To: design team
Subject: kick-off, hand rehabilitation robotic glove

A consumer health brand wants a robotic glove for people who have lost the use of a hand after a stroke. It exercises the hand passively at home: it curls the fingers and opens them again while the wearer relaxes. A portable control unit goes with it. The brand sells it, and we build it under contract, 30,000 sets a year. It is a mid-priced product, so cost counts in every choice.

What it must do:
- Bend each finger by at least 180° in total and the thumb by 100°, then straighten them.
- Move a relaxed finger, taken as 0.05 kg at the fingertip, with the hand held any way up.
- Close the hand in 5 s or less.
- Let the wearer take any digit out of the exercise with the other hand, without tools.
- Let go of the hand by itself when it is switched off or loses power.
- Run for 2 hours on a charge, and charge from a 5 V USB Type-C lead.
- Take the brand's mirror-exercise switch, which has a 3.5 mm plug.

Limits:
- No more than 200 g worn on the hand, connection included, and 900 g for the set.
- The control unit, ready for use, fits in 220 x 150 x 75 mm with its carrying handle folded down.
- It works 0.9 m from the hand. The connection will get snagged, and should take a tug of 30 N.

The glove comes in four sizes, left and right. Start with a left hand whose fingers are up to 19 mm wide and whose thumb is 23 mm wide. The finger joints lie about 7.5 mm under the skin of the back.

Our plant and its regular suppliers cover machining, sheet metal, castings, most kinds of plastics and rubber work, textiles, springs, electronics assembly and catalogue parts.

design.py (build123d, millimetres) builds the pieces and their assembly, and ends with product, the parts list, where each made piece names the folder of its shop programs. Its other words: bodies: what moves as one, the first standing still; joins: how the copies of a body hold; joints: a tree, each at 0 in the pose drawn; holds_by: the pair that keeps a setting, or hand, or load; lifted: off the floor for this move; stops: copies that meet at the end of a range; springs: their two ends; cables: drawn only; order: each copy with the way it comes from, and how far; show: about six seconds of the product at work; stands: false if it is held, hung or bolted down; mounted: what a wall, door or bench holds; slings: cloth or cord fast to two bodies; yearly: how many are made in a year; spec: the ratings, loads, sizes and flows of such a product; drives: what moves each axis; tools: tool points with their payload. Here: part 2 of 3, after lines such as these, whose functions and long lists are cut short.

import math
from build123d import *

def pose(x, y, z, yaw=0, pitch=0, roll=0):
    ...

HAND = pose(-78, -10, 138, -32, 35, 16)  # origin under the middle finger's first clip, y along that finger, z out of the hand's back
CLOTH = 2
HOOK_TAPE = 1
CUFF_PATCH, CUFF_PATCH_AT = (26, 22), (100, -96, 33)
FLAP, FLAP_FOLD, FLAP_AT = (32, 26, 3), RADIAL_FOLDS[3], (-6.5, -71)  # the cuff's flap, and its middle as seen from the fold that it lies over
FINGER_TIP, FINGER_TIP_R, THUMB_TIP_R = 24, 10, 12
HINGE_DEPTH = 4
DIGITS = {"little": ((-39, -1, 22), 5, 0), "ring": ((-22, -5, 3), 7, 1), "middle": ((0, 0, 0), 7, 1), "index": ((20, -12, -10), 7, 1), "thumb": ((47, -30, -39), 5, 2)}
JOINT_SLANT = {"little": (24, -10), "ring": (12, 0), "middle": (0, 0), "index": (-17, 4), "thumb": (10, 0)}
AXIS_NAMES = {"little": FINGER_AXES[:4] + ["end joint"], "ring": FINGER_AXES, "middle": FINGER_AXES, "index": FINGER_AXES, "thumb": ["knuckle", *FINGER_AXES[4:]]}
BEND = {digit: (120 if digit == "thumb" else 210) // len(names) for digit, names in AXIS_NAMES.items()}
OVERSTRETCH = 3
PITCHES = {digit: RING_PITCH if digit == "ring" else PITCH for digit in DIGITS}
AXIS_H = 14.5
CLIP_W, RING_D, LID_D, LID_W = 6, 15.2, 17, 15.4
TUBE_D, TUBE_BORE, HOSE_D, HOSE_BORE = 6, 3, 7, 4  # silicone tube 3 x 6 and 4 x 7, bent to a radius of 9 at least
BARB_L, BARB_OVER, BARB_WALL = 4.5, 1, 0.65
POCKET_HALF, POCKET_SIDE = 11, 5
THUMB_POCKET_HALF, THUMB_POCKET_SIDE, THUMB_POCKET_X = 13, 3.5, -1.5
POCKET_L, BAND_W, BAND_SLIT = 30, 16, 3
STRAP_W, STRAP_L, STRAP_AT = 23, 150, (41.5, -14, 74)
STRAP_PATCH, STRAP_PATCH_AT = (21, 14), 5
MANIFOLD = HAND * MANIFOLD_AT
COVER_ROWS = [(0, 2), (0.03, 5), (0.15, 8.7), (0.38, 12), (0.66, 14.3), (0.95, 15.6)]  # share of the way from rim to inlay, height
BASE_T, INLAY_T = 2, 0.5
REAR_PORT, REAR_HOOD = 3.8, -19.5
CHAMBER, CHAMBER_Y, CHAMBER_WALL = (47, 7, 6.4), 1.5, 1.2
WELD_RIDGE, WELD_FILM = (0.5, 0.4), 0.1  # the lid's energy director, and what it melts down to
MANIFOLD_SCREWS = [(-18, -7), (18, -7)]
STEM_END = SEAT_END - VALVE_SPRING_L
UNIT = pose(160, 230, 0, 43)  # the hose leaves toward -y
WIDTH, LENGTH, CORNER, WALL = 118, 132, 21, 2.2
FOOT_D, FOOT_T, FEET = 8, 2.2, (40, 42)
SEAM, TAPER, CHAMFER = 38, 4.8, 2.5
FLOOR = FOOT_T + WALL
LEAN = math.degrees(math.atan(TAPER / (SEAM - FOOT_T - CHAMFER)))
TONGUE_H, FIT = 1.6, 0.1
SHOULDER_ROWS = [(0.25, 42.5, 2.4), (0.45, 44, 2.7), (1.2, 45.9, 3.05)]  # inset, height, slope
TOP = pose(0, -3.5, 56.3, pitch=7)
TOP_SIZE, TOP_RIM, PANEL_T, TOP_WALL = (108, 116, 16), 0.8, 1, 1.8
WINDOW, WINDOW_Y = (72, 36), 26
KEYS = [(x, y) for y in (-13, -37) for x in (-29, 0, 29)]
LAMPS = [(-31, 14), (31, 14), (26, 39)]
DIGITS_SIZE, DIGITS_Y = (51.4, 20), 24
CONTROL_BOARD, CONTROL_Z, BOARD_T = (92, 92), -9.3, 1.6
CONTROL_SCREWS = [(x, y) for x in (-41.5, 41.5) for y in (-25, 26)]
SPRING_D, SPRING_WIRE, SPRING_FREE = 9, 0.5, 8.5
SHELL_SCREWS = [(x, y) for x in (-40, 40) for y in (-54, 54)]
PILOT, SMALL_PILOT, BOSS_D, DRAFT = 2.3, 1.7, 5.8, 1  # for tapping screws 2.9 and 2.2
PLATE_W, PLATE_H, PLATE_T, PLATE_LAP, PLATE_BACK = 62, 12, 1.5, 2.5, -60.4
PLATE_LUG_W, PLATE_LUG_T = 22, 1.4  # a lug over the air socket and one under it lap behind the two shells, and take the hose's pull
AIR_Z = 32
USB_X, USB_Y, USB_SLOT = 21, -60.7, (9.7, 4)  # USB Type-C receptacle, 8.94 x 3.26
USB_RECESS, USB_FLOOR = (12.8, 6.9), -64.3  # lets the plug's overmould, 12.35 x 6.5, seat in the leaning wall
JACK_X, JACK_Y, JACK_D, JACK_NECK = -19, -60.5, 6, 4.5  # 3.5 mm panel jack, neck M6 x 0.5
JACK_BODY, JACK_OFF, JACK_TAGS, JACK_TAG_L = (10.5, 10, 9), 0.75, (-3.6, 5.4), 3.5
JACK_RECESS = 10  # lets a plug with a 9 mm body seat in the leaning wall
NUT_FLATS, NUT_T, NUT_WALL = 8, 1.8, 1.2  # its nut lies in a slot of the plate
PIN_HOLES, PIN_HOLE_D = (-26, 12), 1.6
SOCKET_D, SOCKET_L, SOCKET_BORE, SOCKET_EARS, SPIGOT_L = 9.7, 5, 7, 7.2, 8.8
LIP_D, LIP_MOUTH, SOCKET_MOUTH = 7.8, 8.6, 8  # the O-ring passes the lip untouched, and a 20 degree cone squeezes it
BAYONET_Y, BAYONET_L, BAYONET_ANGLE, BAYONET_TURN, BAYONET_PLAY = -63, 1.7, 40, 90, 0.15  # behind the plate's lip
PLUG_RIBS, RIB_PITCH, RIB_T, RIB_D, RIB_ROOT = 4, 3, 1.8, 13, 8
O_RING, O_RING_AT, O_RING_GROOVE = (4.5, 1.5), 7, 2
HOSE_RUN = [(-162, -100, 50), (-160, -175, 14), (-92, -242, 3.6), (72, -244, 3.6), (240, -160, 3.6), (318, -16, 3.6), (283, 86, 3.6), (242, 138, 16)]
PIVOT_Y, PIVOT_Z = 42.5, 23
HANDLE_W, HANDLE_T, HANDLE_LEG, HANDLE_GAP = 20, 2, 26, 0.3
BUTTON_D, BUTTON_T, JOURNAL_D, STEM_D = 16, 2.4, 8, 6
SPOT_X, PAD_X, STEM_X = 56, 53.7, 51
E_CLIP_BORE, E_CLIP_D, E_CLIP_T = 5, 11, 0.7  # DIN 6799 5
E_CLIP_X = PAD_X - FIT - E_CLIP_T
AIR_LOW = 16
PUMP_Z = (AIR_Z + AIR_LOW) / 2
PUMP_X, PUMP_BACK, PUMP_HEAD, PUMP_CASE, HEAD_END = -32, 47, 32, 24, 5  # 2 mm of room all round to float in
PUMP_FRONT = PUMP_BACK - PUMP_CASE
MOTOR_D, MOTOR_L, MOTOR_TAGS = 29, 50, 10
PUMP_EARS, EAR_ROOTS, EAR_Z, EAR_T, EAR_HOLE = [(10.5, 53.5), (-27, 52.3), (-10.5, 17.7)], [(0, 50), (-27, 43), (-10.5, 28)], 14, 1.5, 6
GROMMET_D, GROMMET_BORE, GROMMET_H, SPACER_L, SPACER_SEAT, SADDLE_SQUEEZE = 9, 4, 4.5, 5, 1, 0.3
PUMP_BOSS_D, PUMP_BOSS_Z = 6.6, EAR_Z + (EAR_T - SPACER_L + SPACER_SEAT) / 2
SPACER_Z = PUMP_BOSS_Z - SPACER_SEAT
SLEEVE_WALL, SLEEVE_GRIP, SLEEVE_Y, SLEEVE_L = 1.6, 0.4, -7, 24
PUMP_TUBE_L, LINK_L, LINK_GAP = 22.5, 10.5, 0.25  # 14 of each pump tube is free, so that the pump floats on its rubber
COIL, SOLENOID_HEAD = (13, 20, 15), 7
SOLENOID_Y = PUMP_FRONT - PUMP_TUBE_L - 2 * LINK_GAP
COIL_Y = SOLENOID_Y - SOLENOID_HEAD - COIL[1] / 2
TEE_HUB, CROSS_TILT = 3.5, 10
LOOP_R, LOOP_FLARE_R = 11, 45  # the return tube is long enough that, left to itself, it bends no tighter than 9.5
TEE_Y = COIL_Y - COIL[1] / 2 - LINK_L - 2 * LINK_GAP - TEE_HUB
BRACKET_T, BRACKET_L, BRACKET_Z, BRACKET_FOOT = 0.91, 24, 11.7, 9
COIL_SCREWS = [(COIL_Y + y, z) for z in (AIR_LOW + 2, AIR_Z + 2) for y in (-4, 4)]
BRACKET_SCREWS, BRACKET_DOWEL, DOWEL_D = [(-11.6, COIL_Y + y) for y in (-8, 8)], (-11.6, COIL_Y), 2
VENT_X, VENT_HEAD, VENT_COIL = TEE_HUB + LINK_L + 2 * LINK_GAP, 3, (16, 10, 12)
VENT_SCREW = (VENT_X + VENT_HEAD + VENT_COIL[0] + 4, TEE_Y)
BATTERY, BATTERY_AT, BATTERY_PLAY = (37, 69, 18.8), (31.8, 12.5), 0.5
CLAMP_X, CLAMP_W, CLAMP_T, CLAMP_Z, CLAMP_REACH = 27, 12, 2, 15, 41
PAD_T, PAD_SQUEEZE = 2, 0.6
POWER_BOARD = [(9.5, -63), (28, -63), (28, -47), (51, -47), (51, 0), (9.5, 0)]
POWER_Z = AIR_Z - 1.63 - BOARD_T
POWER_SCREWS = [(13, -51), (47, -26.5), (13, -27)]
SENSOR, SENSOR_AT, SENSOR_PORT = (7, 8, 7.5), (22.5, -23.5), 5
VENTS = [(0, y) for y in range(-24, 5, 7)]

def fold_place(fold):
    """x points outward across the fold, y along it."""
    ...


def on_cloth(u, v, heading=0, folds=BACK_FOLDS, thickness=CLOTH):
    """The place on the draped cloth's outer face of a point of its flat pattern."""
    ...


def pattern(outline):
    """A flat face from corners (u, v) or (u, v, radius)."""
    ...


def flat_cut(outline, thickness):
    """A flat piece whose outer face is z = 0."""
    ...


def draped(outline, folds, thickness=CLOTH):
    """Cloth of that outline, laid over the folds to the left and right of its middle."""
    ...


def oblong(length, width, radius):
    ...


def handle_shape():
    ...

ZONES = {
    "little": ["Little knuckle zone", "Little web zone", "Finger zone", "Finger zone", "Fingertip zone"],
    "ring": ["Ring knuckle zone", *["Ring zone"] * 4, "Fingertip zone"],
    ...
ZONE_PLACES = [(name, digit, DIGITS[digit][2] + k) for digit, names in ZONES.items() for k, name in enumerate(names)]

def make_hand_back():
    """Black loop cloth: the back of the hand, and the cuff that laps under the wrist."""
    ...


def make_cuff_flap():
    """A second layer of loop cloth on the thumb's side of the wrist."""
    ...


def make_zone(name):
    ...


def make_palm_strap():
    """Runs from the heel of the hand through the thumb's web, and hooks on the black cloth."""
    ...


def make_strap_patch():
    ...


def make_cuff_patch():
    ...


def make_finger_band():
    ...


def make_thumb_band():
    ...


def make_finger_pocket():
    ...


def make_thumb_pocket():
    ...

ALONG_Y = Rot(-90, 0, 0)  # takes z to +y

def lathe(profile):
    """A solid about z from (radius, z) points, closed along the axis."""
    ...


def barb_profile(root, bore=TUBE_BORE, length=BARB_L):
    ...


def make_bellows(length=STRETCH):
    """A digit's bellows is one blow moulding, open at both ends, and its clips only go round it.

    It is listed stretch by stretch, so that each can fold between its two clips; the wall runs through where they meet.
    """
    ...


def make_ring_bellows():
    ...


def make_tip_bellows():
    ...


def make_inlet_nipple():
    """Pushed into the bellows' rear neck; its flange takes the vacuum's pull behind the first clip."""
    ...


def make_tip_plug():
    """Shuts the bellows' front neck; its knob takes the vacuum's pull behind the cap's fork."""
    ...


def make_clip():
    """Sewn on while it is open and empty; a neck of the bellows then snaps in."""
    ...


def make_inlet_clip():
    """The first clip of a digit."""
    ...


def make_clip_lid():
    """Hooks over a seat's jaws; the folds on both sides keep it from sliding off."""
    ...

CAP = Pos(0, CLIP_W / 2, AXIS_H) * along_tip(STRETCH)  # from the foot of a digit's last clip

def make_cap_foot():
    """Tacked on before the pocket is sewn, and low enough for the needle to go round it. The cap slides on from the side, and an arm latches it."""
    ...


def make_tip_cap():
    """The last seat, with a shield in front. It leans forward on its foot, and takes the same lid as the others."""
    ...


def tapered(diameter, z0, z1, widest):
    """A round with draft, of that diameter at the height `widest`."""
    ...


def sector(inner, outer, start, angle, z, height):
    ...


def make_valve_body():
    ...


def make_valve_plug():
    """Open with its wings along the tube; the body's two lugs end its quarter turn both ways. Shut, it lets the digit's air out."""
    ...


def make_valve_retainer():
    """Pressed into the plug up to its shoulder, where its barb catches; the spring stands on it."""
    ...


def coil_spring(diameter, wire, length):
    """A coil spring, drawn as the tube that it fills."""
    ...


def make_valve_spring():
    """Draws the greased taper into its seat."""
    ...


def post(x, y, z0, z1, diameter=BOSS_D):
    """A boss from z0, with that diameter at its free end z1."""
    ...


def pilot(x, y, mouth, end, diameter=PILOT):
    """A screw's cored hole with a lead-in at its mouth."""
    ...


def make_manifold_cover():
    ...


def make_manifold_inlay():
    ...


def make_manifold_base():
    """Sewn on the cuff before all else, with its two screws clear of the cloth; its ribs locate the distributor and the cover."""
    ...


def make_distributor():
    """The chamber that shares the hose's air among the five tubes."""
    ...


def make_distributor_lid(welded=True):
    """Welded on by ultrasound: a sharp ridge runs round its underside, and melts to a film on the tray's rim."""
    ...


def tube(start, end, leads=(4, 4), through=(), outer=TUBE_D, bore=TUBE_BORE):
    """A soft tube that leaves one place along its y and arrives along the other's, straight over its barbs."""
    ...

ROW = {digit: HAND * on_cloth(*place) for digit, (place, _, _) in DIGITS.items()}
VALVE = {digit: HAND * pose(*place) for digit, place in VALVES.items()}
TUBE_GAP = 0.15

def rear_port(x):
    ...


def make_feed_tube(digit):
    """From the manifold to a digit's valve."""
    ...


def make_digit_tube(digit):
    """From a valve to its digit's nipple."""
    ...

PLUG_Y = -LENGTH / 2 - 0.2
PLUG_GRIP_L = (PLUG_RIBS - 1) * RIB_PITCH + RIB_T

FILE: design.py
def make_hose():
    return tube(rear_port(-REAR_PORT), UNIT * Pos(0, PLUG_Y - PLUG_GRIP_L - TUBE_GAP, AIR_Z), (18.5, 9), HOSE_RUN, HOSE_D, HOSE_BORE)


def hose_plug_bore():
    return Rot(90, 0, 0) * lathe([(1.1, -SPIGOT_L), (HOSE_BORE / 2 - BARB_WALL, PLUG_GRIP_L + 8)])


def make_hose_plug():
    """Ribbed grip. A quarter turn takes its two lugs behind the port plate's lip; the O-ring seals in the socket and keeps it turned."""
    spigot, groove = SOCKET_BORE / 2 - FIT, SOCKET_BORE / 2 - 0.8 * O_RING[1]
    profile = [(spigot - 0.3, -SPIGOT_L), (spigot, 0.3 - SPIGOT_L), (spigot, -O_RING_AT - O_RING_GROOVE / 2), (groove, -O_RING_AT - O_RING_GROOVE / 2),
               (groove, O_RING_GROOVE / 2 - O_RING_AT), (spigot, O_RING_GROOVE / 2 - O_RING_AT), (spigot, 0)]
    for k in range(PLUG_RIBS):
        z, rib = k * RIB_PITCH, RIB_D / 2 - 0.25 * k
        profile += [(RIB_ROOT / 2, z), (rib - 0.4, z + 0.1), (rib, z + 0.5), (rib, z + RIB_T - 0.5), (rib - 0.4, z + RIB_T - 0.1), (RIB_ROOT / 2, z + RIB_T)]
    with BuildPart() as plug:
        add(Rot(90, 0, 0) * lathe(profile + barb_profile(PLUG_GRIP_L, HOSE_BORE, 8)))
        for turn in (0, 180):
            add(ALONG_Y * sector(groove, SOCKET_D / 2 - FIT, turn - BAYONET_ANGLE / 2, BAYONET_ANGLE, BAYONET_Y + BAYONET_PLAY - PLUG_Y, BAYONET_L))
        add(hose_plug_bore(), mode=Mode.SUBTRACT)
    return plug.part


# ---------------------------------------------------------------- pump unit: shells
def plan(inset, z, slope=0):
    with BuildSketch(Plane(pose(0, 0, z, pitch=slope))) as outline:
        RectangleRounded(WIDTH - 2 * inset, LENGTH - 2 * inset, CORNER - inset)
    return outline.sketch


def top_plan(inset, z):
    with BuildSketch(Plane(TOP * Pos(0, 0, z))) as outline:
        RectangleRounded(TOP_SIZE[0] - 2 * inset, TOP_SIZE[1] - 2 * inset, TOP_SIZE[2] - inset)
    return outline.sketch


def rib(x, y, size_x, size_y, z0, z1):
    """A wall that stands on z0 and has that size at z1."""
    with BuildPart() as wall:
        with BuildSketch(Plane.XY.offset(z1)):
            with Locations((x, y)):
                Rectangle(size_x, size_y)
        extrude(amount=z0 - z1, taper=-DRAFT * 0.6)
    return wall.part


def plate_outline(play=0):
    with BuildSketch(Plane.XZ.offset(LENGTH / 2 + 2)) as outline:
        half, bottom = PLATE_W / 2 + play, SEAM - PLATE_H - play
        Polygon((0.3 - half, bottom), (half - 0.3, bottom), (half, SEAM + 2), (-half, SEAM + 2), align=None)
        fillet(outline.vertices().group_by(Axis.Y)[0], 3 + play)
    return outline.sketch


def stem_flat(play=0):
    """Cut from a button's stem, and from the core of its hole, so that the button can't turn."""
    return Pos(0, E_CLIP_BORE / 2 + play, SPOT_X) * Box(STEM_D, STEM_D, 2 * STEM_D, align=(Align.CENTER, Align.MIN, Align.MAX), mode=Mode.PRIVATE)


def pivot_core(way):
    """The spot face and hole for a strap button."""
    core = lathe([(STEM_D / 2 + FIT, PAD_X - 0.5), (STEM_D / 2 + FIT, SPOT_X), (JOURNAL_D / 2 + 0.3, SPOT_X), (JOURNAL_D / 2 + 0.5, WIDTH / 2 + 1)])
    return Pos(0, PIVOT_Y, PIVOT_Z) * Rot(0, 90 * way, 0) * (core - stem_flat(FIT))


def socket_rib():
    """Stands under the air socket's boss; its notch takes the port plate's lower lug, and the push of the hose plug."""
    top = SEAM - PLATE_H - FIT
    with BuildPart() as stay:
        add(rib(0, PLATE_BACK, 1.2, 8, FLOOR - 1, top))
        with Locations((0, PLATE_BACK + 2 * FIT, top - PLATE_LAP - FIT)):
            Box(2, 5, 2 * PLATE_LAP, align=(Align.CENTER, Align.MAX, Align.MIN), mode=Mode.SUBTRACT)
    return stay.part


def screw_well(x, y):
    return Pos(x, y) * lathe([(3.5, FOOT_T), (3.05, SEAM - 2), (1.6, SEAM - 2), (1.6, SEAM)])


CLAMP_SCREWS = [(CLAMP_X, BATTERY_AT[1] + way * CLAMP_REACH) for way in (-1, 1)]
FLOOR_BOSSES = ([(x, y, SPACER_Z) for x, y in PUMP_EARS] + [(x, y, BRACKET_Z) for x, y in (*BRACKET_SCREWS, VENT_SCREW)]
                + [(x, y, CLAMP_Z) for x, y in CLAMP_SCREWS] + [(x, y, POWER_Z) for x, y in POWER_SCREWS])


def make_lower_shell():
    low = FLOOR - 1
    with BuildPart() as saddle:  # for the motor in its sleeve
        for y in (SLEEVE_Y - 8, SLEEVE_Y + 8):
            add(rib(PUMP_X, y, 22, 1.2, low, 12))
        with Locations((PUMP_X, 0, PUMP_Z)):
            Cylinder(MOTOR_D / 2 + SLEEVE_WALL - SADDLE_SQUEEZE, LENGTH, rotation=(90, 0, 0), mode=Mode.SUBTRACT)
    with BuildPart() as room:
        loft([plan(TAPER + WALL + 1.2, FLOOR), plan(TAPER + WALL - 0.1, FLOOR + 1.3), plan(WALL, SEAM), plan(WALL - 0.1, SEAM + TONGUE_H)], ruled=True)
        add(saddle.part, mode=Mode.SUBTRACT)
        add(socket_rib(), mode=Mode.SUBTRACT)
        for x, y in SHELL_SCREWS:
            add(post(x, y, low, SEAM, 9), mode=Mode.SUBTRACT)
            add(rib(x, math.copysign(abs(y) + 5.5, y), 4.4, 4, low, 13), mode=Mode.SUBTRACT)
        for x, y, z in FLOOR_BOSSES:
            add(post(x, y, low, PUMP_BOSS_Z, PUMP_BOSS_D) if (x, y) in PUMP_EARS else post(x, y, low, z), mode=Mode.SUBTRACT)
        add(post(*BRACKET_DOWEL, low, BRACKET_Z + 2.5, DOWEL_D - FIT), mode=Mode.SUBTRACT)
        for way in (-1, 1):
            add(rib(way * (PAD_X + 2), PIVOT_Y, 4, 10, low, PIVOT_Z + 5), mode=Mode.SUBTRACT)
            add(rib(way * (PLATE_W / 2 + 2.4), PLATE_BACK + 0.9, 3.6, 1.2, low, SEAM - 1), mode=Mode.SUBTRACT)
            add(rib(way * (PLATE_W / 2 + PLATE_LAP + 1), PLATE_BACK - 1.5, 1.2, 5.5, low, SEAM - 1.5), mode=Mode.SUBTRACT)
            add(rib(BATTERY_AT[0] + 5.5 if way < 0 else BATTERY_AT[0] - 12, BATTERY_AT[1] + way * (BATTERY[1] / 2 + BATTERY_PLAY + 0.7), 6, 1.2, low, 12), mode=Mode.SUBTRACT)
            add(rib(BATTERY_AT[0] - BATTERY[0] / 2 - 0.9, BATTERY_AT[1] - 15 + way * 12, 1.2, 8, low, 12), mode=Mode.SUBTRACT)
            add(rib(BATTERY_AT[0] - BATTERY[0] / 2 - 3.5, BATTERY_AT[1] - 15 + way * 12, 5.5, 1.2, low, 12), mode=Mode.SUBTRACT)
            add(rib(BATTERY_AT[0] + BATTERY[0] / 2 + 2.3, BATTERY_AT[1] + way * 14, 4, 1.2, low, 16), mode=Mode.SUBTRACT)
    with BuildPart() as shell:
        loft([plan(TAPER + CHAMFER, FOOT_T), plan(TAPER, FOOT_T + CHAMFER), plan(0, SEAM)], ruled=True)
        loft([plan(WALL / 2 + FIT, SEAM), plan(WALL / 2 + 2 * FIT, SEAM + TONGUE_H)], ruled=True)
        add(room.part, mode=Mode.SUBTRACT)
        extrude(plate_outline(FIT), -7.3, mode=Mode.SUBTRACT)
        with Locations((0, -LENGTH / 2, SEAM)):
            Box(PLATE_W + 2 * PLATE_LAP + 1, 8, 4, align=(Align.CENTER, Align.CENTER, Align.MIN), mode=Mode.SUBTRACT)
        for x, y in SHELL_SCREWS:
            add(screw_well(x, y), mode=Mode.SUBTRACT)
        for x, y, z in FLOOR_BOSSES:
            add(pilot(x, y, z, FLOOR - 0.5), mode=Mode.SUBTRACT)
        for x, y in PUMP_EARS:  # a seat pilots each spacer
            add(Pos(x, y) * lathe([(GROMMET_BORE / 2 + FIT, SPACER_Z), (GROMMET_BORE / 2 + FIT, PUMP_BOSS_Z - 0.3), (GROMMET_BORE / 2 + 0.4, PUMP_BOSS_Z)]), mode=Mode.SUBTRACT)
        for way in (-1, 1):
            add(pivot_core(way), mode=Mode.SUBTRACT)
        with BuildSketch(Plane.XY.offset(FOOT_T)):  # the pump breathes here
            with Locations(*VENTS):
                SlotOverall(10, 2)
        extrude(amount=WALL, mode=Mode.SUBTRACT)
    return shell.part


CEILING = -PANEL_T - TOP_WALL


def upper_moulding():
    with BuildPart() as room:
        loft([plan(WALL / 2 - 0.05, SEAM), plan(WALL / 2 + 0.05, SEAM + TONGUE_H + 0.2)], ruled=True)
        loft([plan(WALL - 0.1, SEAM), *[plan(inset + WALL, z - 0.4, slope) for inset, z, slope in SHOULDER_ROWS[::2]], top_plan(1.4, CEILING)], ruled=True)
        for x, y in SHELL_SCREWS:
            add(post(x, y, 66, SEAM), mode=Mode.SUBTRACT)
        for x, y in CONTROL_SCREWS:
            add(TOP * Pos(x, y) * lathe([(2.2, CONTROL_Z), (3.3, CEILING + 0.5)]), mode=Mode.SUBTRACT)
    with BuildPart() as shell:
        loft([plan(0, SEAM), plan(*SHOULDER_ROWS[0])], ruled=True)
        loft([plan(*row) for row in SHOULDER_ROWS])
        loft([plan(*SHOULDER_ROWS[-1]), top_plan(0, 0)], ruled=True)
        add(room.part, mode=Mode.SUBTRACT)
        loft([top_plan(TOP_RIM, -PANEL_T), top_plan(TOP_RIM - 0.3, 1)], ruled=True, mode=Mode.SUBTRACT)
        with BuildSketch(Plane(TOP * Pos(0, WINDOW_Y, CEILING))):
            RectangleRounded(*WINDOW, 4)
        extrude(amount=TOP_WALL + 0.5, taper=-9, mode=Mode.SUBTRACT)
        for x, y in SHELL_SCREWS:
            add(pilot(x, y, SEAM, 46.5 if y < 0 else 58), mode=Mode.SUBTRACT)
    return shell.part


def make_upper_shell():
    """The control board lies on the slope, so its four pilot holes are drilled."""
    with BuildPart() as shell:
        add(upper_moulding())
        with Locations(TOP), Locations(*CONTROL_SCREWS):
            Cylinder(SMALL_PILOT / 2, 1 - CONTROL_Z, align=(Align.CENTER, Align.CENTER, Align.MAX), mode=Mode.SUBTRACT)
    return shell.part


PANEL = oblong(TOP_SIZE[0] - 2 * (TOP_RIM + FIT), TOP_SIZE[1] - 2 * (TOP_RIM + FIT), TOP_SIZE[2] - TOP_RIM - FIT)


def make_front_panel():
    """Smoked sheet over the display and the six touch keys."""
    return flat_cut(PANEL, PANEL_T)


FRONT_WALL = Plane(pose(0, -LENGTH / 2, SEAM, pitch=90 + LEAN))  # z points out of the unit
SOCKET_Y = TEE_Y - TEE_HUB - LINK_L - 2 * LINK_GAP  # root of the socket's barb
SOCKET_FLANGE = 1.5
BOSS_END = SOCKET_Y - SOCKET_FLANGE


def plate_wedges(depth):
    """The port plate's lugs at its two ends and under the socket, from that depth behind its face."""
    with BuildPart() as wedges:
        with BuildSketch(Plane.XZ.offset(LENGTH / 2)):
            with Locations((0, SEAM - PLATE_H / 2 + 1.5)), GridLocations(PLATE_W + PLATE_LAP - 2, 0, 2, 1):
                Rectangle(PLATE_LAP + 2, PLATE_H - 3)
            with Locations((0, SEAM - PLATE_H - PLATE_LAP)):
                Rectangle(PLATE_LUG_W, PLATE_LAP + PLATE_LUG_T, align=(Align.CENTER, Align.MIN))
        extrude(amount=-LENGTH / 2 - PLATE_BACK, taper=DRAFT)
        split(bisect_by=FRONT_WALL.offset(-depth), keep=Keep.BOTTOM)
    return wedges.part


def plate_tongue():
    """The lug over the socket: it stands behind the upper shell's lip, in line with the lower shell's tongue."""
    with BuildPart() as tongue:
        with BuildSketch(Plane.YZ) as section:
            with Locations((WALL / 2 + FIT - LENGTH / 2, SEAM - PLATE_LUG_T)):
                Rectangle(PLATE_LUG_T, PLATE_LUG_T + TONGUE_H, align=Align.MIN)
            chamfer(section.vertices().group_by(Axis.Y)[-1].sort_by(Axis.X)[0], 0.5)
        extrude(amount=PLATE_LUG_W / 2, both=True)
    return tongue.part


def nut_slot():
    """Open at the top; its flanks keep the jack's nut from turning."""
    half, point = NUT_FLATS / 2 + FIT, (NUT_FLATS / 2 + FIT) / math.cos(math.radians(30))
    with BuildPart() as slot:
        with BuildSketch(Plane((JACK_X, JACK_Y - NUT_WALL, AIR_Z), x_dir=(1, 0, 0), z_dir=(0, -1, 0))):
            Polygon((0, -point), (half, -point / 2), (half + 0.3, 30), (-half - 0.3, 30), (-half, -point / 2), align=None)
        extrude(amount=NUT_T + 0.5)
        split(bisect_by=Plane(pose(0, JACK_Y - NUT_WALL - NUT_T - 1.5 * FIT, AIR_Z, pitch=90 + DRAFT)), keep=Keep.BOTTOM)
    return slot.part


def bayonet_room():
    """Along z: the lip's coned hole with two notches, the quarter turns behind it, and the socket's seat."""
    front, seat, notch = -LENGTH / 2, SOCKET_Y - SOCKET_L, BAYONET_ANGLE + 4
    with BuildPart() as room:
        add(lathe([(LIP_MOUTH / 2, front), (LIP_MOUTH / 2, front + 0.9), (LIP_D / 2, front + 2), (LIP_D / 2 + FIT / 2, seat), (SOCKET_D, seat), (SOCKET_D, BOSS_END)]))
        for turn in (0, 180):
            add(sector(1, SOCKET_D, turn - BAYONET_TURN - notch / 2, notch, front, BAYONET_Y - front))
            add(sector(1, SOCKET_D, turn - BAYONET_TURN - notch / 2 - 3, BAYONET_TURN + notch + 3, BAYONET_Y, seat - BAYONET_Y))
        add(lathe([(SOCKET_D / 2 + 0.04, front), (SOCKET_D / 2 + 0.15, BOSS_END)]), mode=Mode.INTERSECT)
    return room.part


def make_port_plate():
    """Drops into the lower shell's notch; its three wedges slide behind the wall, and the upper shell closes over its tongue."""
    front, axis = -LENGTH / 2, Pos(0, 0, AIR_Z) * ALONG_Y
    with BuildPart() as plate:
        extrude(plate_outline(), -8)
        split(bisect_by=FRONT_WALL.offset(-PLATE_T))
        add(plate_wedges(1))
        add(axis * post(0, 0, front, BOSS_END, SOCKET_D + 2.4))
        for x in (-SOCKET_EARS, SOCKET_EARS):
            add(axis * post(x, 0, front, BOSS_END, 4.4))
        add(axis * rib(JACK_X, 0, NUT_FLATS + 2.8, PLATE_H - 0.4, front, JACK_Y))
        add(axis * rib(USB_X, 0, USB_RECESS[0] + 2, USB_RECESS[1] + 2, front, USB_FLOOR + 1.1))
        extrude(plate_outline(), -12, mode=Mode.INTERSECT)
        split(bisect_by=Plane.XY.offset(SEAM), keep=Keep.BOTTOM)
        split(bisect_by=FRONT_WALL, keep=Keep.BOTTOM)
        add(plate_wedges(WALL + FIT))
        add(plate_tongue())
        add(axis * bayonet_room(), mode=Mode.SUBTRACT)
        for x in (-SOCKET_EARS, SOCKET_EARS):
            add(axis * pilot(x, 0, BOSS_END, BOSS_END - 5.8, SMALL_PILOT), mode=Mode.SUBTRACT)
        # the jack, the USB receptacle and two pin holes
        neck, mouth = JACK_D / 2 + FIT, JACK_Y - JACK_NECK + FIT
        add(axis * Pos(JACK_X, 0) * lathe([(JACK_RECESS / 2, front), (JACK_RECESS / 2, mouth), (neck, mouth), (neck, JACK_Y)]), mode=Mode.SUBTRACT)
        add(nut_slot(), mode=Mode.SUBTRACT)
        for size, radius, depth in ((USB_SLOT, 0.9, 4), (USB_RECESS, 2.5, USB_FLOOR - front)):
            with BuildSketch(Plane.XZ.offset(-front)):
                with Locations((USB_X, AIR_Z)):
                    RectangleRounded(*size, radius)
            extrude(amount=-depth, mode=Mode.SUBTRACT)
        with Locations(*[(x, front, AIR_Z) for x in PIN_HOLES]):
            Cylinder(PIN_HOLE_D / 2, 8, rotation=(90, 0, 0), mode=Mode.SUBTRACT)
    return plate.part


def socket_bore():
    return ALONG_Y * lathe([(SOCKET_MOUTH / 2, -SOCKET_L), (SOCKET_BORE / 2, 1.3 - SOCKET_L), (SOCKET_BORE / 2, -1), (1.05, -1), (TUBE_BORE / 2 - BARB_WALL, BARB_L)])


def make_air_socket():
    """Screwed to the back of the port plate; the plug's O-ring seals in its bore."""
    with BuildPart() as socket:
        with BuildSketch(Plane.XZ):
            Circle(SOCKET_D / 2 + 0.8)
            SlotCenterToCenter(2 * SOCKET_EARS, 4.4)
            with GridLocations(2 * SOCKET_EARS, 0, 2, 1):
                Circle(1.2, mode=Mode.SUBTRACT)
        extrude(amount=SOCKET_FLANGE)
        add(ALONG_Y * lathe([(SOCKET_D / 2, -SOCKET_L), (SOCKET_D / 2, 0), *barb_profile(0)]))
        add(socket_bore(), mode=Mode.SUBTRACT)
    return socket.part


def handle_eyes():
    _, folds, thickness, eye = handle_shape()
    return [on_cloth(way * eye, 0, 0, folds, thickness) for way in (-1, 1)]


HANDLE_EYE = JOURNAL_D - 0.4  # tight on its journal, so that the strap stays where it is put


def make_carry_strap():
    with BuildPart() as strap:
        add(draped(*handle_shape()[:3]))
        with Locations(*handle_eyes()):
            Cylinder(HANDLE_EYE / 2, 3 * HANDLE_T, mode=Mode.SUBTRACT)
    return strap.part


def make_strap_button():
    """z is the distance from the unit's middle plane. An E-clip, pushed on from above, holds it behind the wall."""
    under, stem, groove = WIDTH / 2 + HANDLE_GAP + HANDLE_T, STEM_D / 2, (E_CLIP_X - 0.05, PAD_X)
    with BuildPart() as button:
        add(lathe([(stem - 0.4, STEM_X), (stem, STEM_X + 0.5), (stem, groove[0]), (E_CLIP_BORE / 2, groove[0]), (E_CLIP_BORE / 2, groove[1]), (stem, groove[1]), (stem, SPOT_X),
                   (JOURNAL_D / 2 - 0.3, SPOT_X), (JOURNAL_D / 2 - 0.05, SPOT_X + 0.5), (JOURNAL_D / 2, under), (BUTTON_D / 2, under), (BUTTON_D / 2 - 0.1, under + BUTTON_T)]))
        fillet(button.edges().sort_by(Axis.Z)[-1], 1.2)
        add(stem_flat(), mode=Mode.SUBTRACT)
        add(tapered(2.6, STEM_X, under + 0.6, STEM_X), mode=Mode.SUBTRACT)
    return button.part


def make_e_clip():
    with BuildPart() as clip:
        with BuildSketch():
            Circle(E_CLIP_D / 2)
            Circle(E_CLIP_BORE / 2, mode=Mode.SUBTRACT)
            Rectangle(E_CLIP_D, 0.85 * E_CLIP_BORE, align=(Align.MIN, Align.CENTER), mode=Mode.SUBTRACT)
        extrude(amount=E_CLIP_T)
    return clip.part

def make_light_mask():
    """Stands on the control board, in the shell's window; parts the digits from the three lamps."""
    top, skin = -PANEL_T - FIT, 1.2
    with BuildPart() as mask:
        with BuildSketch(Plane.XY.offset(CONTROL_Z)):
            RectangleRounded(WINDOW[0] + 2.6, WINDOW[1] + 2.6, 5.3)
        extrude(amount=CEILING - CONTROL_Z, taper=DRAFT)
        with BuildSketch(Plane.XY.offset(CEILING)):
            RectangleRounded(WINDOW[0] - 0.3, WINDOW[1] - 0.3, 3.9)
        extrude(amount=top - CEILING)
        with BuildSketch(Plane.XY.offset(CONTROL_Z)):
            RectangleRounded(WINDOW[0] - 0.6, WINDOW[1] - 0.6, 3.7)
        extrude(amount=CEILING - skin - CONTROL_Z, taper=DRAFT, mode=Mode.SUBTRACT)
        with BuildSketch(Plane.XY.offset(CEILING - skin)):
            RectangleRounded(WINDOW[0] - 3, WINDOW[1] - 3, 2.5)
        extrude(amount=top - CEILING, mode=Mode.SUBTRACT)
        with BuildSketch(Plane.XY.offset(CEILING)):
            with Locations((0, DIGITS_Y - WINDOW_Y)):
                RectangleRounded(*DIGITS_SIZE, 0.5)
            with Locations(*[(x, y - WINDOW_Y) for x, y in LAMPS]):
                RectangleRounded(5.5, 5, 1)
        extrude(amount=3, both=True, mode=Mode.SUBTRACT)
    return mask.part


# ---------------------------------------------------------------- pump unit: inside, all
def make_control_board():
    with BuildPart() as board:
        with BuildSketch():
            RectangleRounded(*CONTROL_BOARD, 6)
            with Locations(*CONTROL_SCREWS):
                Circle(1.2, mode=Mode.SUBTRACT)
        extrude(amount=BOARD_T)
    return board.part


POWER_OUTLINE = [(x, y, 1) for x, y in POWER_BOARD]


def make_power_board():
    with BuildPart() as board:
        with BuildSketch():
            add(pattern(POWER_OUTLINE))
            with Locations(*POWER_SCREWS):
                Circle(1.6, mode=Mode.SUBTRACT)
        extrude(amount=BOARD_T)
    return board.part


def make_touch_spring():
    """Stands between the board and its key."""
    return coil_spring(SPRING_D, SPRING_WIRE, CEILING - CONTROL_Z)


def nipple(place, length=BARB_L):
    """A barb with its bore, along the z of a place."""
    return place * (lathe(barb_profile(0, length=length)) - lathe([(1, 0), (1, length)]))


def make_pump():
    """Motor, crank case and diaphragm head; the upper barb sucks, the lower one blows."""
    left, head_y, motor_end = PUMP_X - PUMP_HEAD / 2, PUMP_FRONT + PUMP_HEAD / 2, PUMP_FRONT - MOTOR_L
    with BuildPart() as pump:
        with Locations((left, PUMP_BACK, PUMP_Z)):
            Box(PUMP_HEAD, PUMP_CASE, PUMP_HEAD, align=(Align.MIN, Align.MAX, Align.CENTER))
        with BuildSketch(Plane.YZ.offset(left + PUMP_HEAD)):
            with Locations((head_y, PUMP_Z)):
                RectangleRounded(PUMP_HEAD, PUMP_HEAD, 2)
        extrude(amount=HEAD_END - left - PUMP_HEAD)
        with Locations(Plane.YZ.offset(HEAD_END)), Locations((head_y, PUMP_Z)):
            with GridLocations(PUMP_HEAD - 7, PUMP_HEAD - 7, 2, 2):
                Cylinder(2.2, 2, mode=Mode.SUBTRACT)
            with GridLocations(0, 4, 1, 5):
                Box(24, 1.5, 1.6, mode=Mode.SUBTRACT)
        add(Pos(PUMP_X, PUMP_FRONT, PUMP_Z) * Rot(90, 0, 0) * lathe([(MOTOR_D / 2, 0), (MOTOR_D / 2, MOTOR_L - 1), (MOTOR_D / 2 - 1, MOTOR_L), (4.5, MOTOR_L), (4.5, MOTOR_L + 3)]))
        with Locations((PUMP_X, motor_end, PUMP_Z)), GridLocations(2 * MOTOR_TAGS, 0, 2, 1):
            Box(0.5, 4, 2.8, align=(Align.CENTER, Align.MAX, Align.CENTER))
        with BuildSketch(Plane.XY.offset(EAR_Z)):
            for hole, root in zip(PUMP_EARS, EAR_ROOTS):
                SlotCenterPoint((Vector(hole) + Vector(root)) / 2, hole, GROMMET_D + 0.6)
            with Locations(*PUMP_EARS):
                Circle(EAR_HOLE / 2, mode=Mode.SUBTRACT)
        extrude(amount=EAR_T)
        for z in (AIR_LOW, AIR_Z):
            add(nipple(Pos(0, PUMP_FRONT, z) * Rot(90, 0, 0)))
    return pump.part


def make_pump_grommet():
    with BuildPart() as grommet:
        Cylinder(GROMMET_D / 2, GROMMET_H)
        fillet(grommet.edges().filter_by(GeomType.CIRCLE), 0.5)
        Cylinder(GROMMET_D, EAR_T, mode=Mode.SUBTRACT)
        Cylinder(EAR_HOLE / 2, EAR_T)
        Cylinder(GROMMET_BORE / 2, GROMMET_H, mode=Mode.SUBTRACT)
    return grommet.part


def make_pump_spacer():
    """The screw clamps this, so that the grommet round it is squeezed by a sixth and no more."""
    with BuildPart() as spacer:
        with BuildSketch():
            Circle(GROMMET_BORE / 2)
            Circle(1.55, mode=Mode.SUBTRACT)
        extrude(amount=SPACER_L)
    return spacer.part


def make_pump_sleeve():
    with BuildPart() as sleeve:
        with BuildSketch():
            Circle(MOTOR_D / 2 + SLEEVE_WALL)
            Circle(MOTOR_D / 2 - SLEEVE_GRIP, mode=Mode.SUBTRACT)
        extrude(amount=SLEEVE_L / 2, both=True)
    return sleeve.part


def make_solenoid_valve():
    """3/2 valve on the y axis: the head's barb goes to the pump, the one behind the coil to the line, the one at the side to the room."""
    with BuildPart() as valve:
        with Locations((0, COIL_Y)):
            Box(*COIL)
            with GridLocations(COIL[0], 0, 2, 1), Locations((0, 0, -2.5)):
                Box(2, COIL[1] - 4, 5, mode=Mode.SUBTRACT)
        add(Pos(0, SOLENOID_Y) * Rot(90, 0, 0) * lathe([(5.5, 0), (5.5, SOLENOID_HEAD)]))
        add(nipple(Pos(0, SOLENOID_Y) * ALONG_Y))
        add(nipple(Pos(0, COIL_Y - COIL[1] / 2) * Rot(90, 0, 0)))
        add(nipple(Pos(5, SOLENOID_Y - SOLENOID_HEAD / 2) * Rot(0, 90, 0)))
        Cylinder(1, 4 * COIL[1], rotation=(90, 0, 0), mode=Mode.SUBTRACT)
        with Locations(*[(-COIL[0] / 2, y, z - AIR_LOW) for y, z in COIL_SCREWS[:2]]):
            Cylinder(1, 7, rotation=(0, 90, 0), mode=Mode.SUBTRACT)
    return valve.part


BRACKET_TOP = AIR_Z + 6.5
BRACKET_HOLE, COIL_HOLE, DOWEL_HOLE = 3.3, 2.4, DOWEL_D + 2 * FIT


def make_valve_bracket():
    face, t = -COIL[0] / 2, BRACKET_T
    with BuildPart() as bracket:
        with BuildSketch(Plane.XZ.offset(-COIL_Y)) as section:
            Polygon((face - BRACKET_FOOT, BRACKET_Z), (face, BRACKET_Z), (face, BRACKET_TOP), (face - t, BRACKET_TOP), (face - t, BRACKET_Z + t),
                    (face - BRACKET_FOOT, BRACKET_Z + t), align=None)
            fillet(section.vertices().sort_by_distance((face, BRACKET_Z, 0))[0], 2 * t)
            fillet(section.vertices().sort_by_distance((face - t, BRACKET_Z + t, 0))[0], t)
        extrude(amount=BRACKET_L / 2, both=True)
        with Locations(*[(x, y, BRACKET_Z) for x, y in BRACKET_SCREWS]):
            Cylinder(BRACKET_HOLE / 2, 4, mode=Mode.SUBTRACT)
        with Locations((*BRACKET_DOWEL, BRACKET_Z)):
            Cylinder(DOWEL_HOLE / 2, 4, mode=Mode.SUBTRACT)
        with Locations(*[(face, y, z) for y, z in COIL_SCREWS]):
            Cylinder(COIL_HOLE / 2, 4, rotation=(0, 90, 0), mode=Mode.SUBTRACT)
    return bracket.part


def make_vent_valve():
    """2/2 valve on the x axis: a barb, a head with the vent, a coil, and a lug for one screw."""
    coil_x = VENT_X + VENT_HEAD
    with BuildPart() as valve:
        with Locations((coil_x, TEE_Y, AIR_LOW)):
            Box(*VENT_COIL, align=(Align.MIN, Align.CENTER, Align.CENTER))
        add(Pos(VENT_X, TEE_Y, AIR_LOW) * Rot(0, 90, 0) * lathe([(4.5, 0), (4.5, VENT_HEAD)]))
        add(nipple(Pos(VENT_X, TEE_Y, AIR_LOW) * Rot(0, -90, 0)))
        with BuildSketch(Plane.XY.offset(BRACKET_Z)):
            SlotCenterPoint((VENT_SCREW[0] - 3, TEE_Y), VENT_SCREW, 7)
            with Locations(VENT_SCREW):
                Circle(BRACKET_HOLE / 2, mode=Mode.SUBTRACT)
        extrude(amount=BRACKET_T)
    return valve.part


def fitting(*arms):
    """Barbs round one hub, each along the z of a turn."""
    with BuildPart() as body:
        Box(5, 5, 5)
        add([way * lathe([(2.4, 2), (2.4, TEE_HUB), *barb_profile(TEE_HUB)]) for way in arms])
        Box(2.2, 2.2, 2.2, mode=Mode.SUBTRACT)
        add([way * lathe([(1.05, 1), (1.05, TEE_HUB + BARB_L)]) for way in arms], mode=Mode.SUBTRACT)
    return body.part


def make_tee():
    """Runs along x, and branches toward +y."""
    return fitting(Rot(0, 90, 0), Rot(0, -90, 0), ALONG_Y)


def make_cross():
    return fitting(Rot(0, 90, 0), Rot(0, -90, 0), ALONG_Y, Rot(90, 0, 0))


def straight_tube(length):
    with BuildPart() as link:
        with BuildSketch(Plane.XZ):
            Circle(TUBE_D / 2)
            Circle(TUBE_BORE / 2, mode=Mode.SUBTRACT)
        extrude(amount=length)
    return link.part


def make_link_tube():
    return straight_tube(LINK_L)


def make_pump_tube():
    return straight_tube(PUMP_TUBE_L)


CROSS = pose(0, TEE_Y, AIR_Z, roll=-CROSS_TILT)  # its right arm rises over the power board
SENSOR_PLACE = Pos(*SENSOR_AT, POWER_Z + BOARD_T)


def make_return_tube():
    """From the cross's left arm to the tee's, in a loop that flares out from the two barbs."""
    root, tip = TEE_HUB + LINK_GAP, TEE_HUB + BARB_L
    upper, lower = CROSS, Pos(0, TEE_Y, AIR_LOW)
    above, below = (upper * Pos(-tip, 0, LOOP_FLARE_R)).position, (lower * Pos(-tip, 0, -LOOP_FLARE_R)).position
    half, reach = (above - below) / 2, LOOP_FLARE_R + LOOP_R
    centre = below + half + half.normalized().cross(Vector(0, 1, 0)) * math.sqrt(reach ** 2 - half.length ** 2)
    with BuildPart() as hose:
        with BuildLine():
            run = Line((upper * Pos(-root, 0)).position, (upper * Pos(-tip, 0)).position)
            for end in (*[centre + (flare - centre) * LOOP_R / reach for flare in (above, below)], (lower * Pos(-tip, 0)).position):
                run = TangentArc(run @ 1, end, tangent=run % 1)
            Line(run @ 1, (lower * Pos(-root, 0)).position)
        with BuildSketch(Plane(upper * Pos(-root, 0) * Rot(0, 90, 0))):
            Circle(TUBE_D / 2)
            Circle(TUBE_BORE / 2, mode=Mode.SUBTRACT)
        sweep()
    return hose.part


def make_sensor_tube():
    """A quarter turn of radius 9.5."""
    return tube(CROSS * pose(TEE_HUB + LINK_GAP, 0, 0, -90), SENSOR_PLACE * Pos(0, -SENSOR[1] / 2 - LINK_GAP, SENSOR_PORT), (9.5, 4.2))


def make_pressure_sensor():
    with BuildPart() as sensor:
        Box(*SENSOR, align=(Align.CENTER, Align.CENTER, Align.MIN))
        add(nipple(Pos(0, -SENSOR[1] / 2, SENSOR_PORT) * Rot(90, 0, 0)))
    return sensor.part


def make_battery():
    """Two 18650 cells side by side in shrink sleeve, with their protection board at one end."""
    with BuildPart() as pack:
        with BuildSketch(Plane.XZ):
            SlotOverall(BATTERY[0], BATTERY[2])
        extrude(amount=BATTERY[1] / 2, both=True)
    return pack.part


CLAMP_UNDER = FLOOR + BATTERY[2] + PAD_T - PAD_SQUEEZE
PAD = oblong(CLAMP_W - 1, 50, 1)


def make_battery_pad():
    return flat_cut(PAD, PAD_T)


def make_battery_clamp():
    """A bridge that presses the pad on the cells; lies along y."""
    inner, t, end = BATTERY[1] / 2 + BATTERY_PLAY + FIT, CLAMP_T, CLAMP_REACH + 3.4
    half = [(inner + 0.5, CLAMP_Z), (end, CLAMP_Z), (end, CLAMP_Z + t), (inner + t + 0.4, CLAMP_Z + t), (inner + t, CLAMP_UNDER + t)]
    with BuildPart() as clamp:
        with BuildSketch(Plane.YZ) as section:
            Polygon((inner, CLAMP_UNDER), *half, *[(-y, z) for y, z in half[::-1]], (-inner, CLAMP_UNDER), align=None)
            fillet(section.vertices().group_by(Axis.Y)[-1], 2.5)
            fillet(section.vertices().filter_by(lambda v: abs(v.Y - CLAMP_UNDER) < 0.01 and abs(v.X) < inner + 0.1), 0.6)
        extrude(amount=CLAMP_W, both=True)
        with BuildSketch(Plane.XY.offset(CLAMP_Z)):
            RectangleRounded(CLAMP_W, 2 * end, 3)
        extrude(amount=20, taper=DRAFT, mode=Mode.INTERSECT)
        with Locations((0, 0, CLAMP_Z)), GridLocations(0, 2 * CLAMP_REACH, 1, 2):
            Cylinder(1.65, 3 * t, mode=Mode.SUBTRACT)
    return clamp.part


def make_mirror_jack():
    """Takes the plug of the switch that is worn on the sound hand; the origin lies on the shoulder behind its neck."""
    with BuildPart() as jack:
        with Locations((JACK_OFF, 0)):
            Box(*JACK_BODY, align=(Align.CENTER, Align.MIN, Align.CENTER))
        chamfer(jack.edges().filter_by(Axis.Y), 0.5)
        with Locations(*[(x, JACK_BODY[1]) for x in JACK_TAGS]):
            Box(0.3, JACK_TAG_L, 1.2, align=(Align.CENTER, Align.MIN, Align.CENTER))
        add(ALONG_Y * lathe([(JACK_D / 2 - 0.4, -JACK_NECK), (JACK_D / 2, 0.4 - JACK_NECK), (JACK_D / 2, 0)]))
        add(ALONG_Y * lathe([(2.1, -JACK_NECK), (1.8, 0.3 - JACK_NECK), (1.8, JACK_BODY[1] - 0.5)]), mode=Mode.SUBTRACT)
    return jack.part


def make_jack_nut():
    with BuildPart() as nut:
        with BuildSketch(Plane.XZ):
            RegularPolygon(NUT_FLATS / 2, 6, major_radius=False, rotation=30)
            Circle(JACK_D / 2, mode=Mode.SUBTRACT)
        extrude(amount=NUT_T)
    return nut.part


def make_screw(diameter, length, head, height, pointed=True):
    """Pan head with a cross recess."""
    tip = [(0.1 * diameter, -length), (diameter / 2, 0.8 * diameter - length)] if pointed else [(0.38 * diameter, -length), (diameter / 2, 0.25 - length)]
    with BuildPart() as screw:
        add(lathe([*tip, (diameter / 2, 0), (head / 2, 0), (head / 2, 0.55 * height), (0.33 * head, height)]))
        with Locations((0, 0, height)), PolarLocations(0, 2, angular_range=180):
            Box(0.5 * head, 0.12 * head, height, mode=Mode.SUBTRACT)
    return screw.part


WASHER_T = 0.8


def make_washer():
    with BuildPart() as washer:
        with BuildSketch():
            Circle(4.5)
            Circle(1.6, mode=Mode.SUBTRACT)
        extrude(amount=WASHER_T)
    return washer.part


def make_foot():
    with BuildPart() as foot:
        add(lathe([(FOOT_D / 2 - 0.5, 0), (FOOT_D / 2, FOOT_T)]))
        fillet(foot.edges().group_by(Axis.Z)[0], 0.7)
    return foot.part


def make_o_ring():
    with BuildPart() as ring:
        Torus((O_RING[0] + O_RING[1]) / 2, O_RING[1] / 2)
    return ring.part


# ---------------------------------------------------------------- assembly
FINGERS = ["little", "ring", "middle", "index"]
CLIPS = [(digit, k) for digit, (_, count, _) in DIGITS.items() for k in range(1, count)]
STRETCHES = [(digit, k) for digit, (_, count, _) in DIGITS.items() if digit != "ring" for k in range(count - 1)]
RING_STRETCHES = [("ring", k) for k in range(DIGITS["ring"][1] - 1)]


def clip_foot(digit, k):
    return ROW[digit] * Pos(0, k * PITCHES[digit])


def last_foot(digit):
    return clip_foot(digit, DIGITS[digit][1] - 1)


def zones(name):
    shape = make_zone(name)
    return [clip_foot(digit, k) * shape for kind, digit, k in ZONE_PLACES if kind == name]


def under(digit):
    """Belly up, on the rim of a digit's pocket, at its last clip."""
    return last_foot(digit) * Pos(THUMB_POCKET_X if digit == "thumb" else 0, 0, -CLOTH) * Rot(0, 180, 0)


def pocket_place(digit, half):
    return under(digit) * Pos(0, FINGER_TIP - half)


def band_place(digit):
    return under(digit) * Pos(0, FINGER_TIP - POCKET_L - BAND_SLIT - BAND_W / 2)


FLAP_MIDDLE = (fold_place(FLAP_FOLD) * Pos(FLAP_AT)).position
FLAP_PLACE = HAND * on_cloth(FLAP_MIDDLE.X, FLAP_MIDDLE.Y, FLAP_FOLD[1]) * Pos(0, 0, CLOTH)
STRAP_PLACE = HAND * on_cloth(*STRAP_AT) * Pos(0, 0, CLOTH)
PIVOT = UNIT * Pos(0, PIVOT_Y, PIVOT_Z)
HANDLE = PIVOT * ALONG_Y * Pos(0, 0, -handle_eyes()[0].position.Z)
BUTTONS = [PIVOT * Rot(0, 90 * way, 0) for way in (-1, 1)]
FLIP = Rot(180, 0, 0)
LIDS = [(digit, k) for digit, (_, count, _) in DIGITS.items() for k in range(count + 1)]


def lid_place(digit, k):
    return clip_foot(digit, k) * Pos(0, 0, AXIS_H) if k < DIGITS[digit][1] else last_foot(digit) * CAP * Pos(0, CLIP_W / 2)


if __name__ == "__main__":
    clip, inlet_clip, tip_cap, bellows, tip_bellows = make_clip(), make_inlet_clip(), make_tip_cap(), make_bellows(), make_tip_bellows()
    finger_pocket, finger_band, valve_body, valve_plug, retainer = make_finger_pocket(), make_finger_band(), make_valve_body(), make_valve_plug(), make_valve_retainer()
    button, washer, foot, spring, grommet, link = make_strap_button(), make_washer(), make_foot(), make_touch_spring(), make_pump_grommet(), make_link_tube()
    long_screw, short_screw, small_screw, coil_screw = make_screw(2.9, 9.5, 5.5, 2.4), make_screw(2.9, 8, 5.5, 2.4), make_screw(2.2, 6.5, 4.2, 1.8), make_screw(2, 3, 4, 1.6, False)
    solenoid, ring_bellows, pump_screw, spacer = make_solenoid_valve(), make_ring_bellows(), make_screw(2.9, 13, 5.5, 2.4), make_pump_spacer()
    lid, inlet_nipple, valve_spring, e_clip, pump_tube = make_clip_lid(), make_inlet_nipple(), make_valve_spring(), make_e_clip(), make_pump_tube()
    cap_foot, tip_plug = make_cap_foot(), make_tip_plug()
    assembly = Compound(children=[
        HAND * make_hand_back(),  # Hand back-1
        HAND * on_cloth(*CUFF_PATCH_AT) * Pos(0, 0, -CLOTH) * make_cuff_patch(),  # Cuff patch-1
        FLAP_PLACE * make_cuff_flap(),  # Cuff flap-1
        STRAP_PLACE * Pos(0, 0, HOOK_TAPE / 2) * make_palm_strap(),  # Palm strap-1
        STRAP_PLACE * Pos(STRAP_PATCH_AT, 0, HOOK_TAPE * 0.75 - CLOTH) * make_strap_patch(),  # Strap patch-1
        *zones("Little knuckle zone"),  # Little knuckle zone
        *zones("Little web zone"),  # Little web zone
        *zones("Ring knuckle zone"),  # Ring knuckle zone
        *zones("Ring zone"),  # Ring zone
        *zones("Middle knuckle zone"),  # Middle knuckle zone
        *zones("Middle web zone"),  # Middle web zone
        *zones("Index knuckle zone"),  # Index knuckle zone
        *zones("Finger zone"),  # Finger zone
        *zones("Fingertip zone"),  # Fingertip zone
        *zones("Thumb root zone"),  # Thumb root zone
        *zones("Thumb zone"),  # Thumb zone
        *zones("Thumb tip zone"),  # Thumb tip zone
        *[pocket_place(digit, POCKET_HALF) * finger_pocket for digit in FINGERS],  # Finger pocket
        *[band_place(digit) * finger_band for digit in FINGERS],  # Finger band
        pocket_place("thumb", THUMB_POCKET_HALF) * make_thumb_pocket(),  # Thumb pocket-1
        band_place("thumb") * make_thumb_band(),  # Thumb band-1
        *[ROW[digit] * Pos(0, 0, AXIS_H) * inlet_clip for digit in DIGITS],  # Inlet clip
        *[clip_foot(digit, k) * Pos(0, 0, AXIS_H) * clip for digit, k in CLIPS],  # Clip
        *[last_foot(digit) * cap_foot for digit in DIGITS],  # Cap foot
        *[last_foot(digit) * CAP * tip_cap for digit in DIGITS],  # Tip cap
        *[lid_place(digit, k) * lid for digit, k in LIDS],  # Clip lid
        *[ROW[digit] * Pos(0, 0, AXIS_H) * inlet_nipple for digit in DIGITS],  # Inlet nipple
        *[last_foot(digit) * CAP * Pos(0, CLIP_W / 2) * tip_plug for digit in DIGITS],  # Tip plug
        *[clip_foot(digit, k) * Pos(0, CLIP_W / 2, AXIS_H) * bellows for digit, k in STRETCHES],  # Bellows
        *[clip_foot(digit, k) * Pos(0, CLIP_W / 2, AXIS_H) * ring_bellows for digit, k in RING_STRETCHES],  # Ring bellows
        *[last_foot(digit) * Pos(0, CLIP_W / 2, AXIS_H) * tip_bellows for digit in DIGITS],  # Tip bellows
        *[place * valve_body for place in VALVE.values()],  # Valve body
        *[place * valve_plug for place in VALVE.values()],  # Valve plug
        *[place * retainer for place in VALVE.values()],  # Valve retainer
        *[place * Pos(0, 0, STEM_END) * valve_spring for place in VALVE.values()],  # Valve spring
        MANIFOLD * make_manifold_base(),  # Manifold base-1
        MANIFOLD * make_distributor(),  # Distributor-1
        MANIFOLD * Pos(0, CHAMBER_Y, BASE_T + CHAMBER[2] + WELD_FILM) * make_distributor_lid(),  # Distributor lid-1
        MANIFOLD * make_manifold_cover(),  # Manifold cover-1
        MANIFOLD * Pos(0, 0, COVER_ROWS[-1][1] - INLAY_T + 0.1) * make_manifold_inlay(),  # Manifold inlay-1
        *[MANIFOLD * Pos(x, y, BASE_T) * FLIP * small_screw for x, y in MANIFOLD_SCREWS],  # Manifold screw
        make_feed_tube("little"),  # Little feed tube-1
        make_feed_tube("ring"),  # Ring feed tube-1
        make_feed_tube("middle"),  # Middle feed tube-1
        make_feed_tube("index"),  # Index feed tube-1
        make_feed_tube("thumb"),  # Thumb feed tube-1
        make_digit_tube("little"),  # Little tube-1
        make_digit_tube("ring"),  # Ring tube-1
        make_digit_tube("middle"),  # Middle tube-1
        make_digit_tube("index"),  # Index tube-1
        make_digit_tube("thumb"),  # Thumb tube-1
        make_hose(),  # Hose-1
        UNIT * Pos(0, PLUG_Y, AIR_Z) * make_hose_plug(),  # Hose plug-1
        UNIT * Pos(0, PLUG_Y + O_RING_AT, AIR_Z) * ALONG_Y * make_o_ring(),  # O-ring-1
        UNIT * make_lower_shell(),  # Lower shell-1
        UNIT * make_upper_shell(),  # Upper shell-1
        UNIT * TOP * make_front_panel(),  # Front panel-1
        UNIT * make_port_plate(),  # Port plate-1
        UNIT * Pos(0, SOCKET_Y, AIR_Z) * make_air_socket(),  # Air socket-1
        *[UNIT * Pos(x, SOCKET_Y, AIR_Z) * ALONG_Y * small_screw for x in (-SOCKET_EARS, SOCKET_EARS)],  # Socket screw
        UNIT * Pos(JACK_X, JACK_Y, AIR_Z) * make_mirror_jack(),  # Mirror jack-1
        UNIT * Pos(JACK_X, JACK_Y - NUT_WALL, AIR_Z) * make_jack_nut(),  # Mirror jack nut-1
        HANDLE * make_carry_strap(),  # Carry strap-1
        *[place * button for place in BUTTONS],  # Strap button
        *[place * pose(0, 0, E_CLIP_X, turn) * e_clip for place, turn in zip(BUTTONS, (180, 0))],  # Button clip
        UNIT * make_pump(),  # Pump-1
        UNIT * Pos(PUMP_X, SLEEVE_Y, PUMP_Z) * ALONG_Y * make_pump_sleeve(),  # Pump sleeve-1
        *[UNIT * Pos(x, y, EAR_Z + EAR_T / 2) * grommet for x, y in PUMP_EARS],  # Pump grommet
        *[UNIT * Pos(x, y, SPACER_Z) * spacer for x, y in PUMP_EARS],  # Pump spacer
        *[UNIT * Pos(x, y, SPACER_Z + SPACER_L) * washer for x, y in PUMP_EARS],  # Pump washer
        *[UNIT * Pos(x, y, SPACER_Z + SPACER_L + WASHER_T) * pump_screw for x, y in PUMP_EARS],  # Pump screw
        UNIT * Pos(0, 0, AIR_Z) * solenoid,  # Vacuum solenoid valve-1
        UNIT * Pos(0, 0, AIR_LOW) * solenoid,  # Pressure solenoid valve-1
        UNIT * make_valve_bracket(),  # Valve bracket-1
        *[UNIT * Pos(-COIL[0] / 2 - BRACKET_T, y, z) * Rot(0, -90, 0) * coil_screw for y, z in COIL_SCREWS],  # Coil screw
        *[UNIT * Pos(x, y, BRACKET_Z + BRACKET_T) * short_screw for x, y in (*BRACKET_SCREWS, VENT_SCREW)],  # Bracket screw
        UNIT * make_vent_valve(),  # Vent solenoid valve-1
        UNIT * CROSS * make_cross(),  # Cross-1
        UNIT * Pos(0, TEE_Y, AIR_LOW) * make_tee(),  # Tee-1
        *[UNIT * Pos(0, PUMP_FRONT - LINK_GAP, z) * pump_tube for z in (AIR_Z, AIR_LOW)],  # Pump tube
        *[UNIT * Pos(0, COIL_Y - COIL[1] / 2 - LINK_GAP, z) * link for z in (AIR_Z, AIR_LOW)],  # Link tube
        UNIT * Pos(0, TEE_Y - TEE_HUB - LINK_GAP, AIR_Z) * link,  # Link tube-3
        UNIT * pose(TEE_HUB + LINK_GAP, TEE_Y, AIR_LOW, 90) * link,  # Link tube-4
        UNIT * make_return_tube(),  # Return tube-1
        UNIT * make_sensor_tube(),  # Sensor tube-1
        UNIT * Pos(*BATTERY_AT, FLOOR + BATTERY[2] / 2) * make_battery(),  # Battery-1
        UNIT * Pos(CLAMP_X, BATTERY_AT[1], CLAMP_UNDER) * make_battery_pad(),  # Battery pad-1
        UNIT * Pos(CLAMP_X, BATTERY_AT[1]) * make_battery_clamp(),  # Battery clamp-1
        *[UNIT * Pos(x, y, CLAMP_Z + CLAMP_T) * long_screw for x, y in CLAMP_SCREWS],  # Clamp screw
        UNIT * Pos(0, 0, POWER_Z) * make_power_board(),  # Power board-1
        UNIT * SENSOR_PLACE * make_pressure_sensor(),  # Pressure sensor-1
        *[UNIT * Pos(x, y, POWER_Z + BOARD_T) * long_screw for x, y in POWER_SCREWS],  # Power board screw
        UNIT * TOP * Pos(0, 0, CONTROL_Z - BOARD_T) * make_control_board(),  # Control board-1
        *[UNIT * TOP * Pos(x, y, CONTROL_Z) * spring for x, y in KEYS],  # Touch spring
        UNIT * TOP * Pos(0, WINDOW_Y) * make_light_mask(),  # Light mask-1
        *[UNIT * TOP * Pos(x, y, CONTROL_Z - BOARD_T) * FLIP * small_screw for x, y in CONTROL_SCREWS],  # Control board screw
        *[UNIT * Pos(x, y, SEAM - 2) * FLIP * long_screw for x, y in SHELL_SCREWS],  # Shell screw
        *[UNIT * Pos(x * FEET[0], y * FEET[1]) * foot for x in (-1, 1) for y in (-1, 1)],  # Foot
    ])


# ---------------------------------------------------------------- product
ORANGE, BLACK, WHITE = "#f58a2e fabric", "#17171a fabric", "#f4f3f1 plastic"
GLOSS, MATT = "#0e0f11 plastic", "black rubber"
ACETAL, BELLOWS_GRADE = "acetal (POM)", "polyether TPU 85 A, blow-moulding grade"


def made(name, material, finish, **more):
    return {name: {"folder": name.lower().replace(" ", "_"), "material": material, "finish": finish, **more}}


def bought(name, what, **more):
    return {name: {"bought": what, **more}}


def soft_tube(name, length, outer=TUBE_D, bore=TUBE_BORE, finish=MATT):
    return bought(name, f"silicone tube {bore} x {outer}, {length} long", material="silicone", finish=finish, flexible=True, tube=outer)


def at(place, *offset):
    return [round(v, 3) for v in (place * Pos(*offset or (0, 0, 0))).position]


def way(place, *direction):
    return [round(v, 5) for v in ((place * Pos(*direction)).position - place.position).normalized()]


def move(place, direction, length):
    return [round(length * v, 3) for v in way(place, *direction)]


def copies(name, count):
    return [f"{name}-{k + 1}" for k in range(count)]


def number(digit):
    return list(DIGITS).index(digit) + 1


def anchor(digit, k):
    """The copy that stands at the kth place of a digit's row: inlet clip, clip or tip cap."""
    if k == 0:
        return f"Inlet clip-{number(digit)}"
    return f"Clip-{CLIPS.index((digit, k)) + 1}" if k < DIGITS[digit][1] else f"Tip cap-{number(digit)}"


def lid_on(digit, k):
    return f"Clip lid-{LIDS.index((digit, k)) + 1}"


def folds(digit, k):
    if (digit, k) in RING_STRETCHES:
        return f"Ring bellows-{k + 1}"
    return f"Bellows-{STRETCHES.index((digit, k)) + 1}" if (digit, k) in STRETCHES else f"Tip bellows-{number(digit)}"


def backing(digit, k):
    """The cloth under the kth stretch."""
    if k < DIGITS[digit][2]:
        return "Hand back-1"
    name = ZONES[digit][k - DIGITS[digit][2]]
    return f"{name}-{[place[1:] for place in ZONE_PLACES if place[0] == name].index((digit, k)) + 1}"


def axis_name(digit, k):
    return f"{digit} {AXIS_NAMES[digit][k - DIGITS[digit][2]]}"


def link_name(digit, k):
    """The body that the kth stretch moves."""
    return axis_name(digit, k) + " link" if k >= DIGITS[digit][2] else "base"


def sleeve(digit, kind):
    return f"Thumb {kind}-1" if digit == "thumb" else f"Finger {kind}-{number(digit)}"


def hinge_y(digit, k):
    """From the kth clip to the middle of the free cloth beyond it."""
    return 7 if k == DIGITS[digit][1] - 1 else PITCHES[digit] / 2


def hinge(digit, k):
    roll, yaw = JOINT_SLANT[digit]
    place = clip_foot(digit, k) * pose(0, hinge_y(digit, k), -CLOTH - HINGE_DEPTH, yaw, 0, roll)
    return {"name": axis_name(digit, k), "type": "hinge", "on": link_name(digit, k - 1), "moves": link_name(digit, k), "at": at(place),
            "axis": way(place, -1, 0, 0), "range": [-OVERSTRETCH, BEND[digit]], "flexes": backing(digit, k)}


AXES = [(digit, k) for digit, (_, count, first) in DIGITS.items() for k in range(first, count)]
LAST = {digit: count - 1 for digit, (_, count, _) in DIGITS.items()}


def link_pieces(digit, k):
    following = [folds(digit, k + 1)] if k < LAST[digit] else [f"{name}-{number(digit)}" for name in ("Cap foot", "Tip plug")]
    worn = [sleeve(digit, kind) for kind, on in (("pocket", LAST[digit]), ("band", LAST[digit] - 1)) if k == on]
    return [backing(digit, k), anchor(digit, k + 1), lid_on(digit, k + 1), *following, *worn]
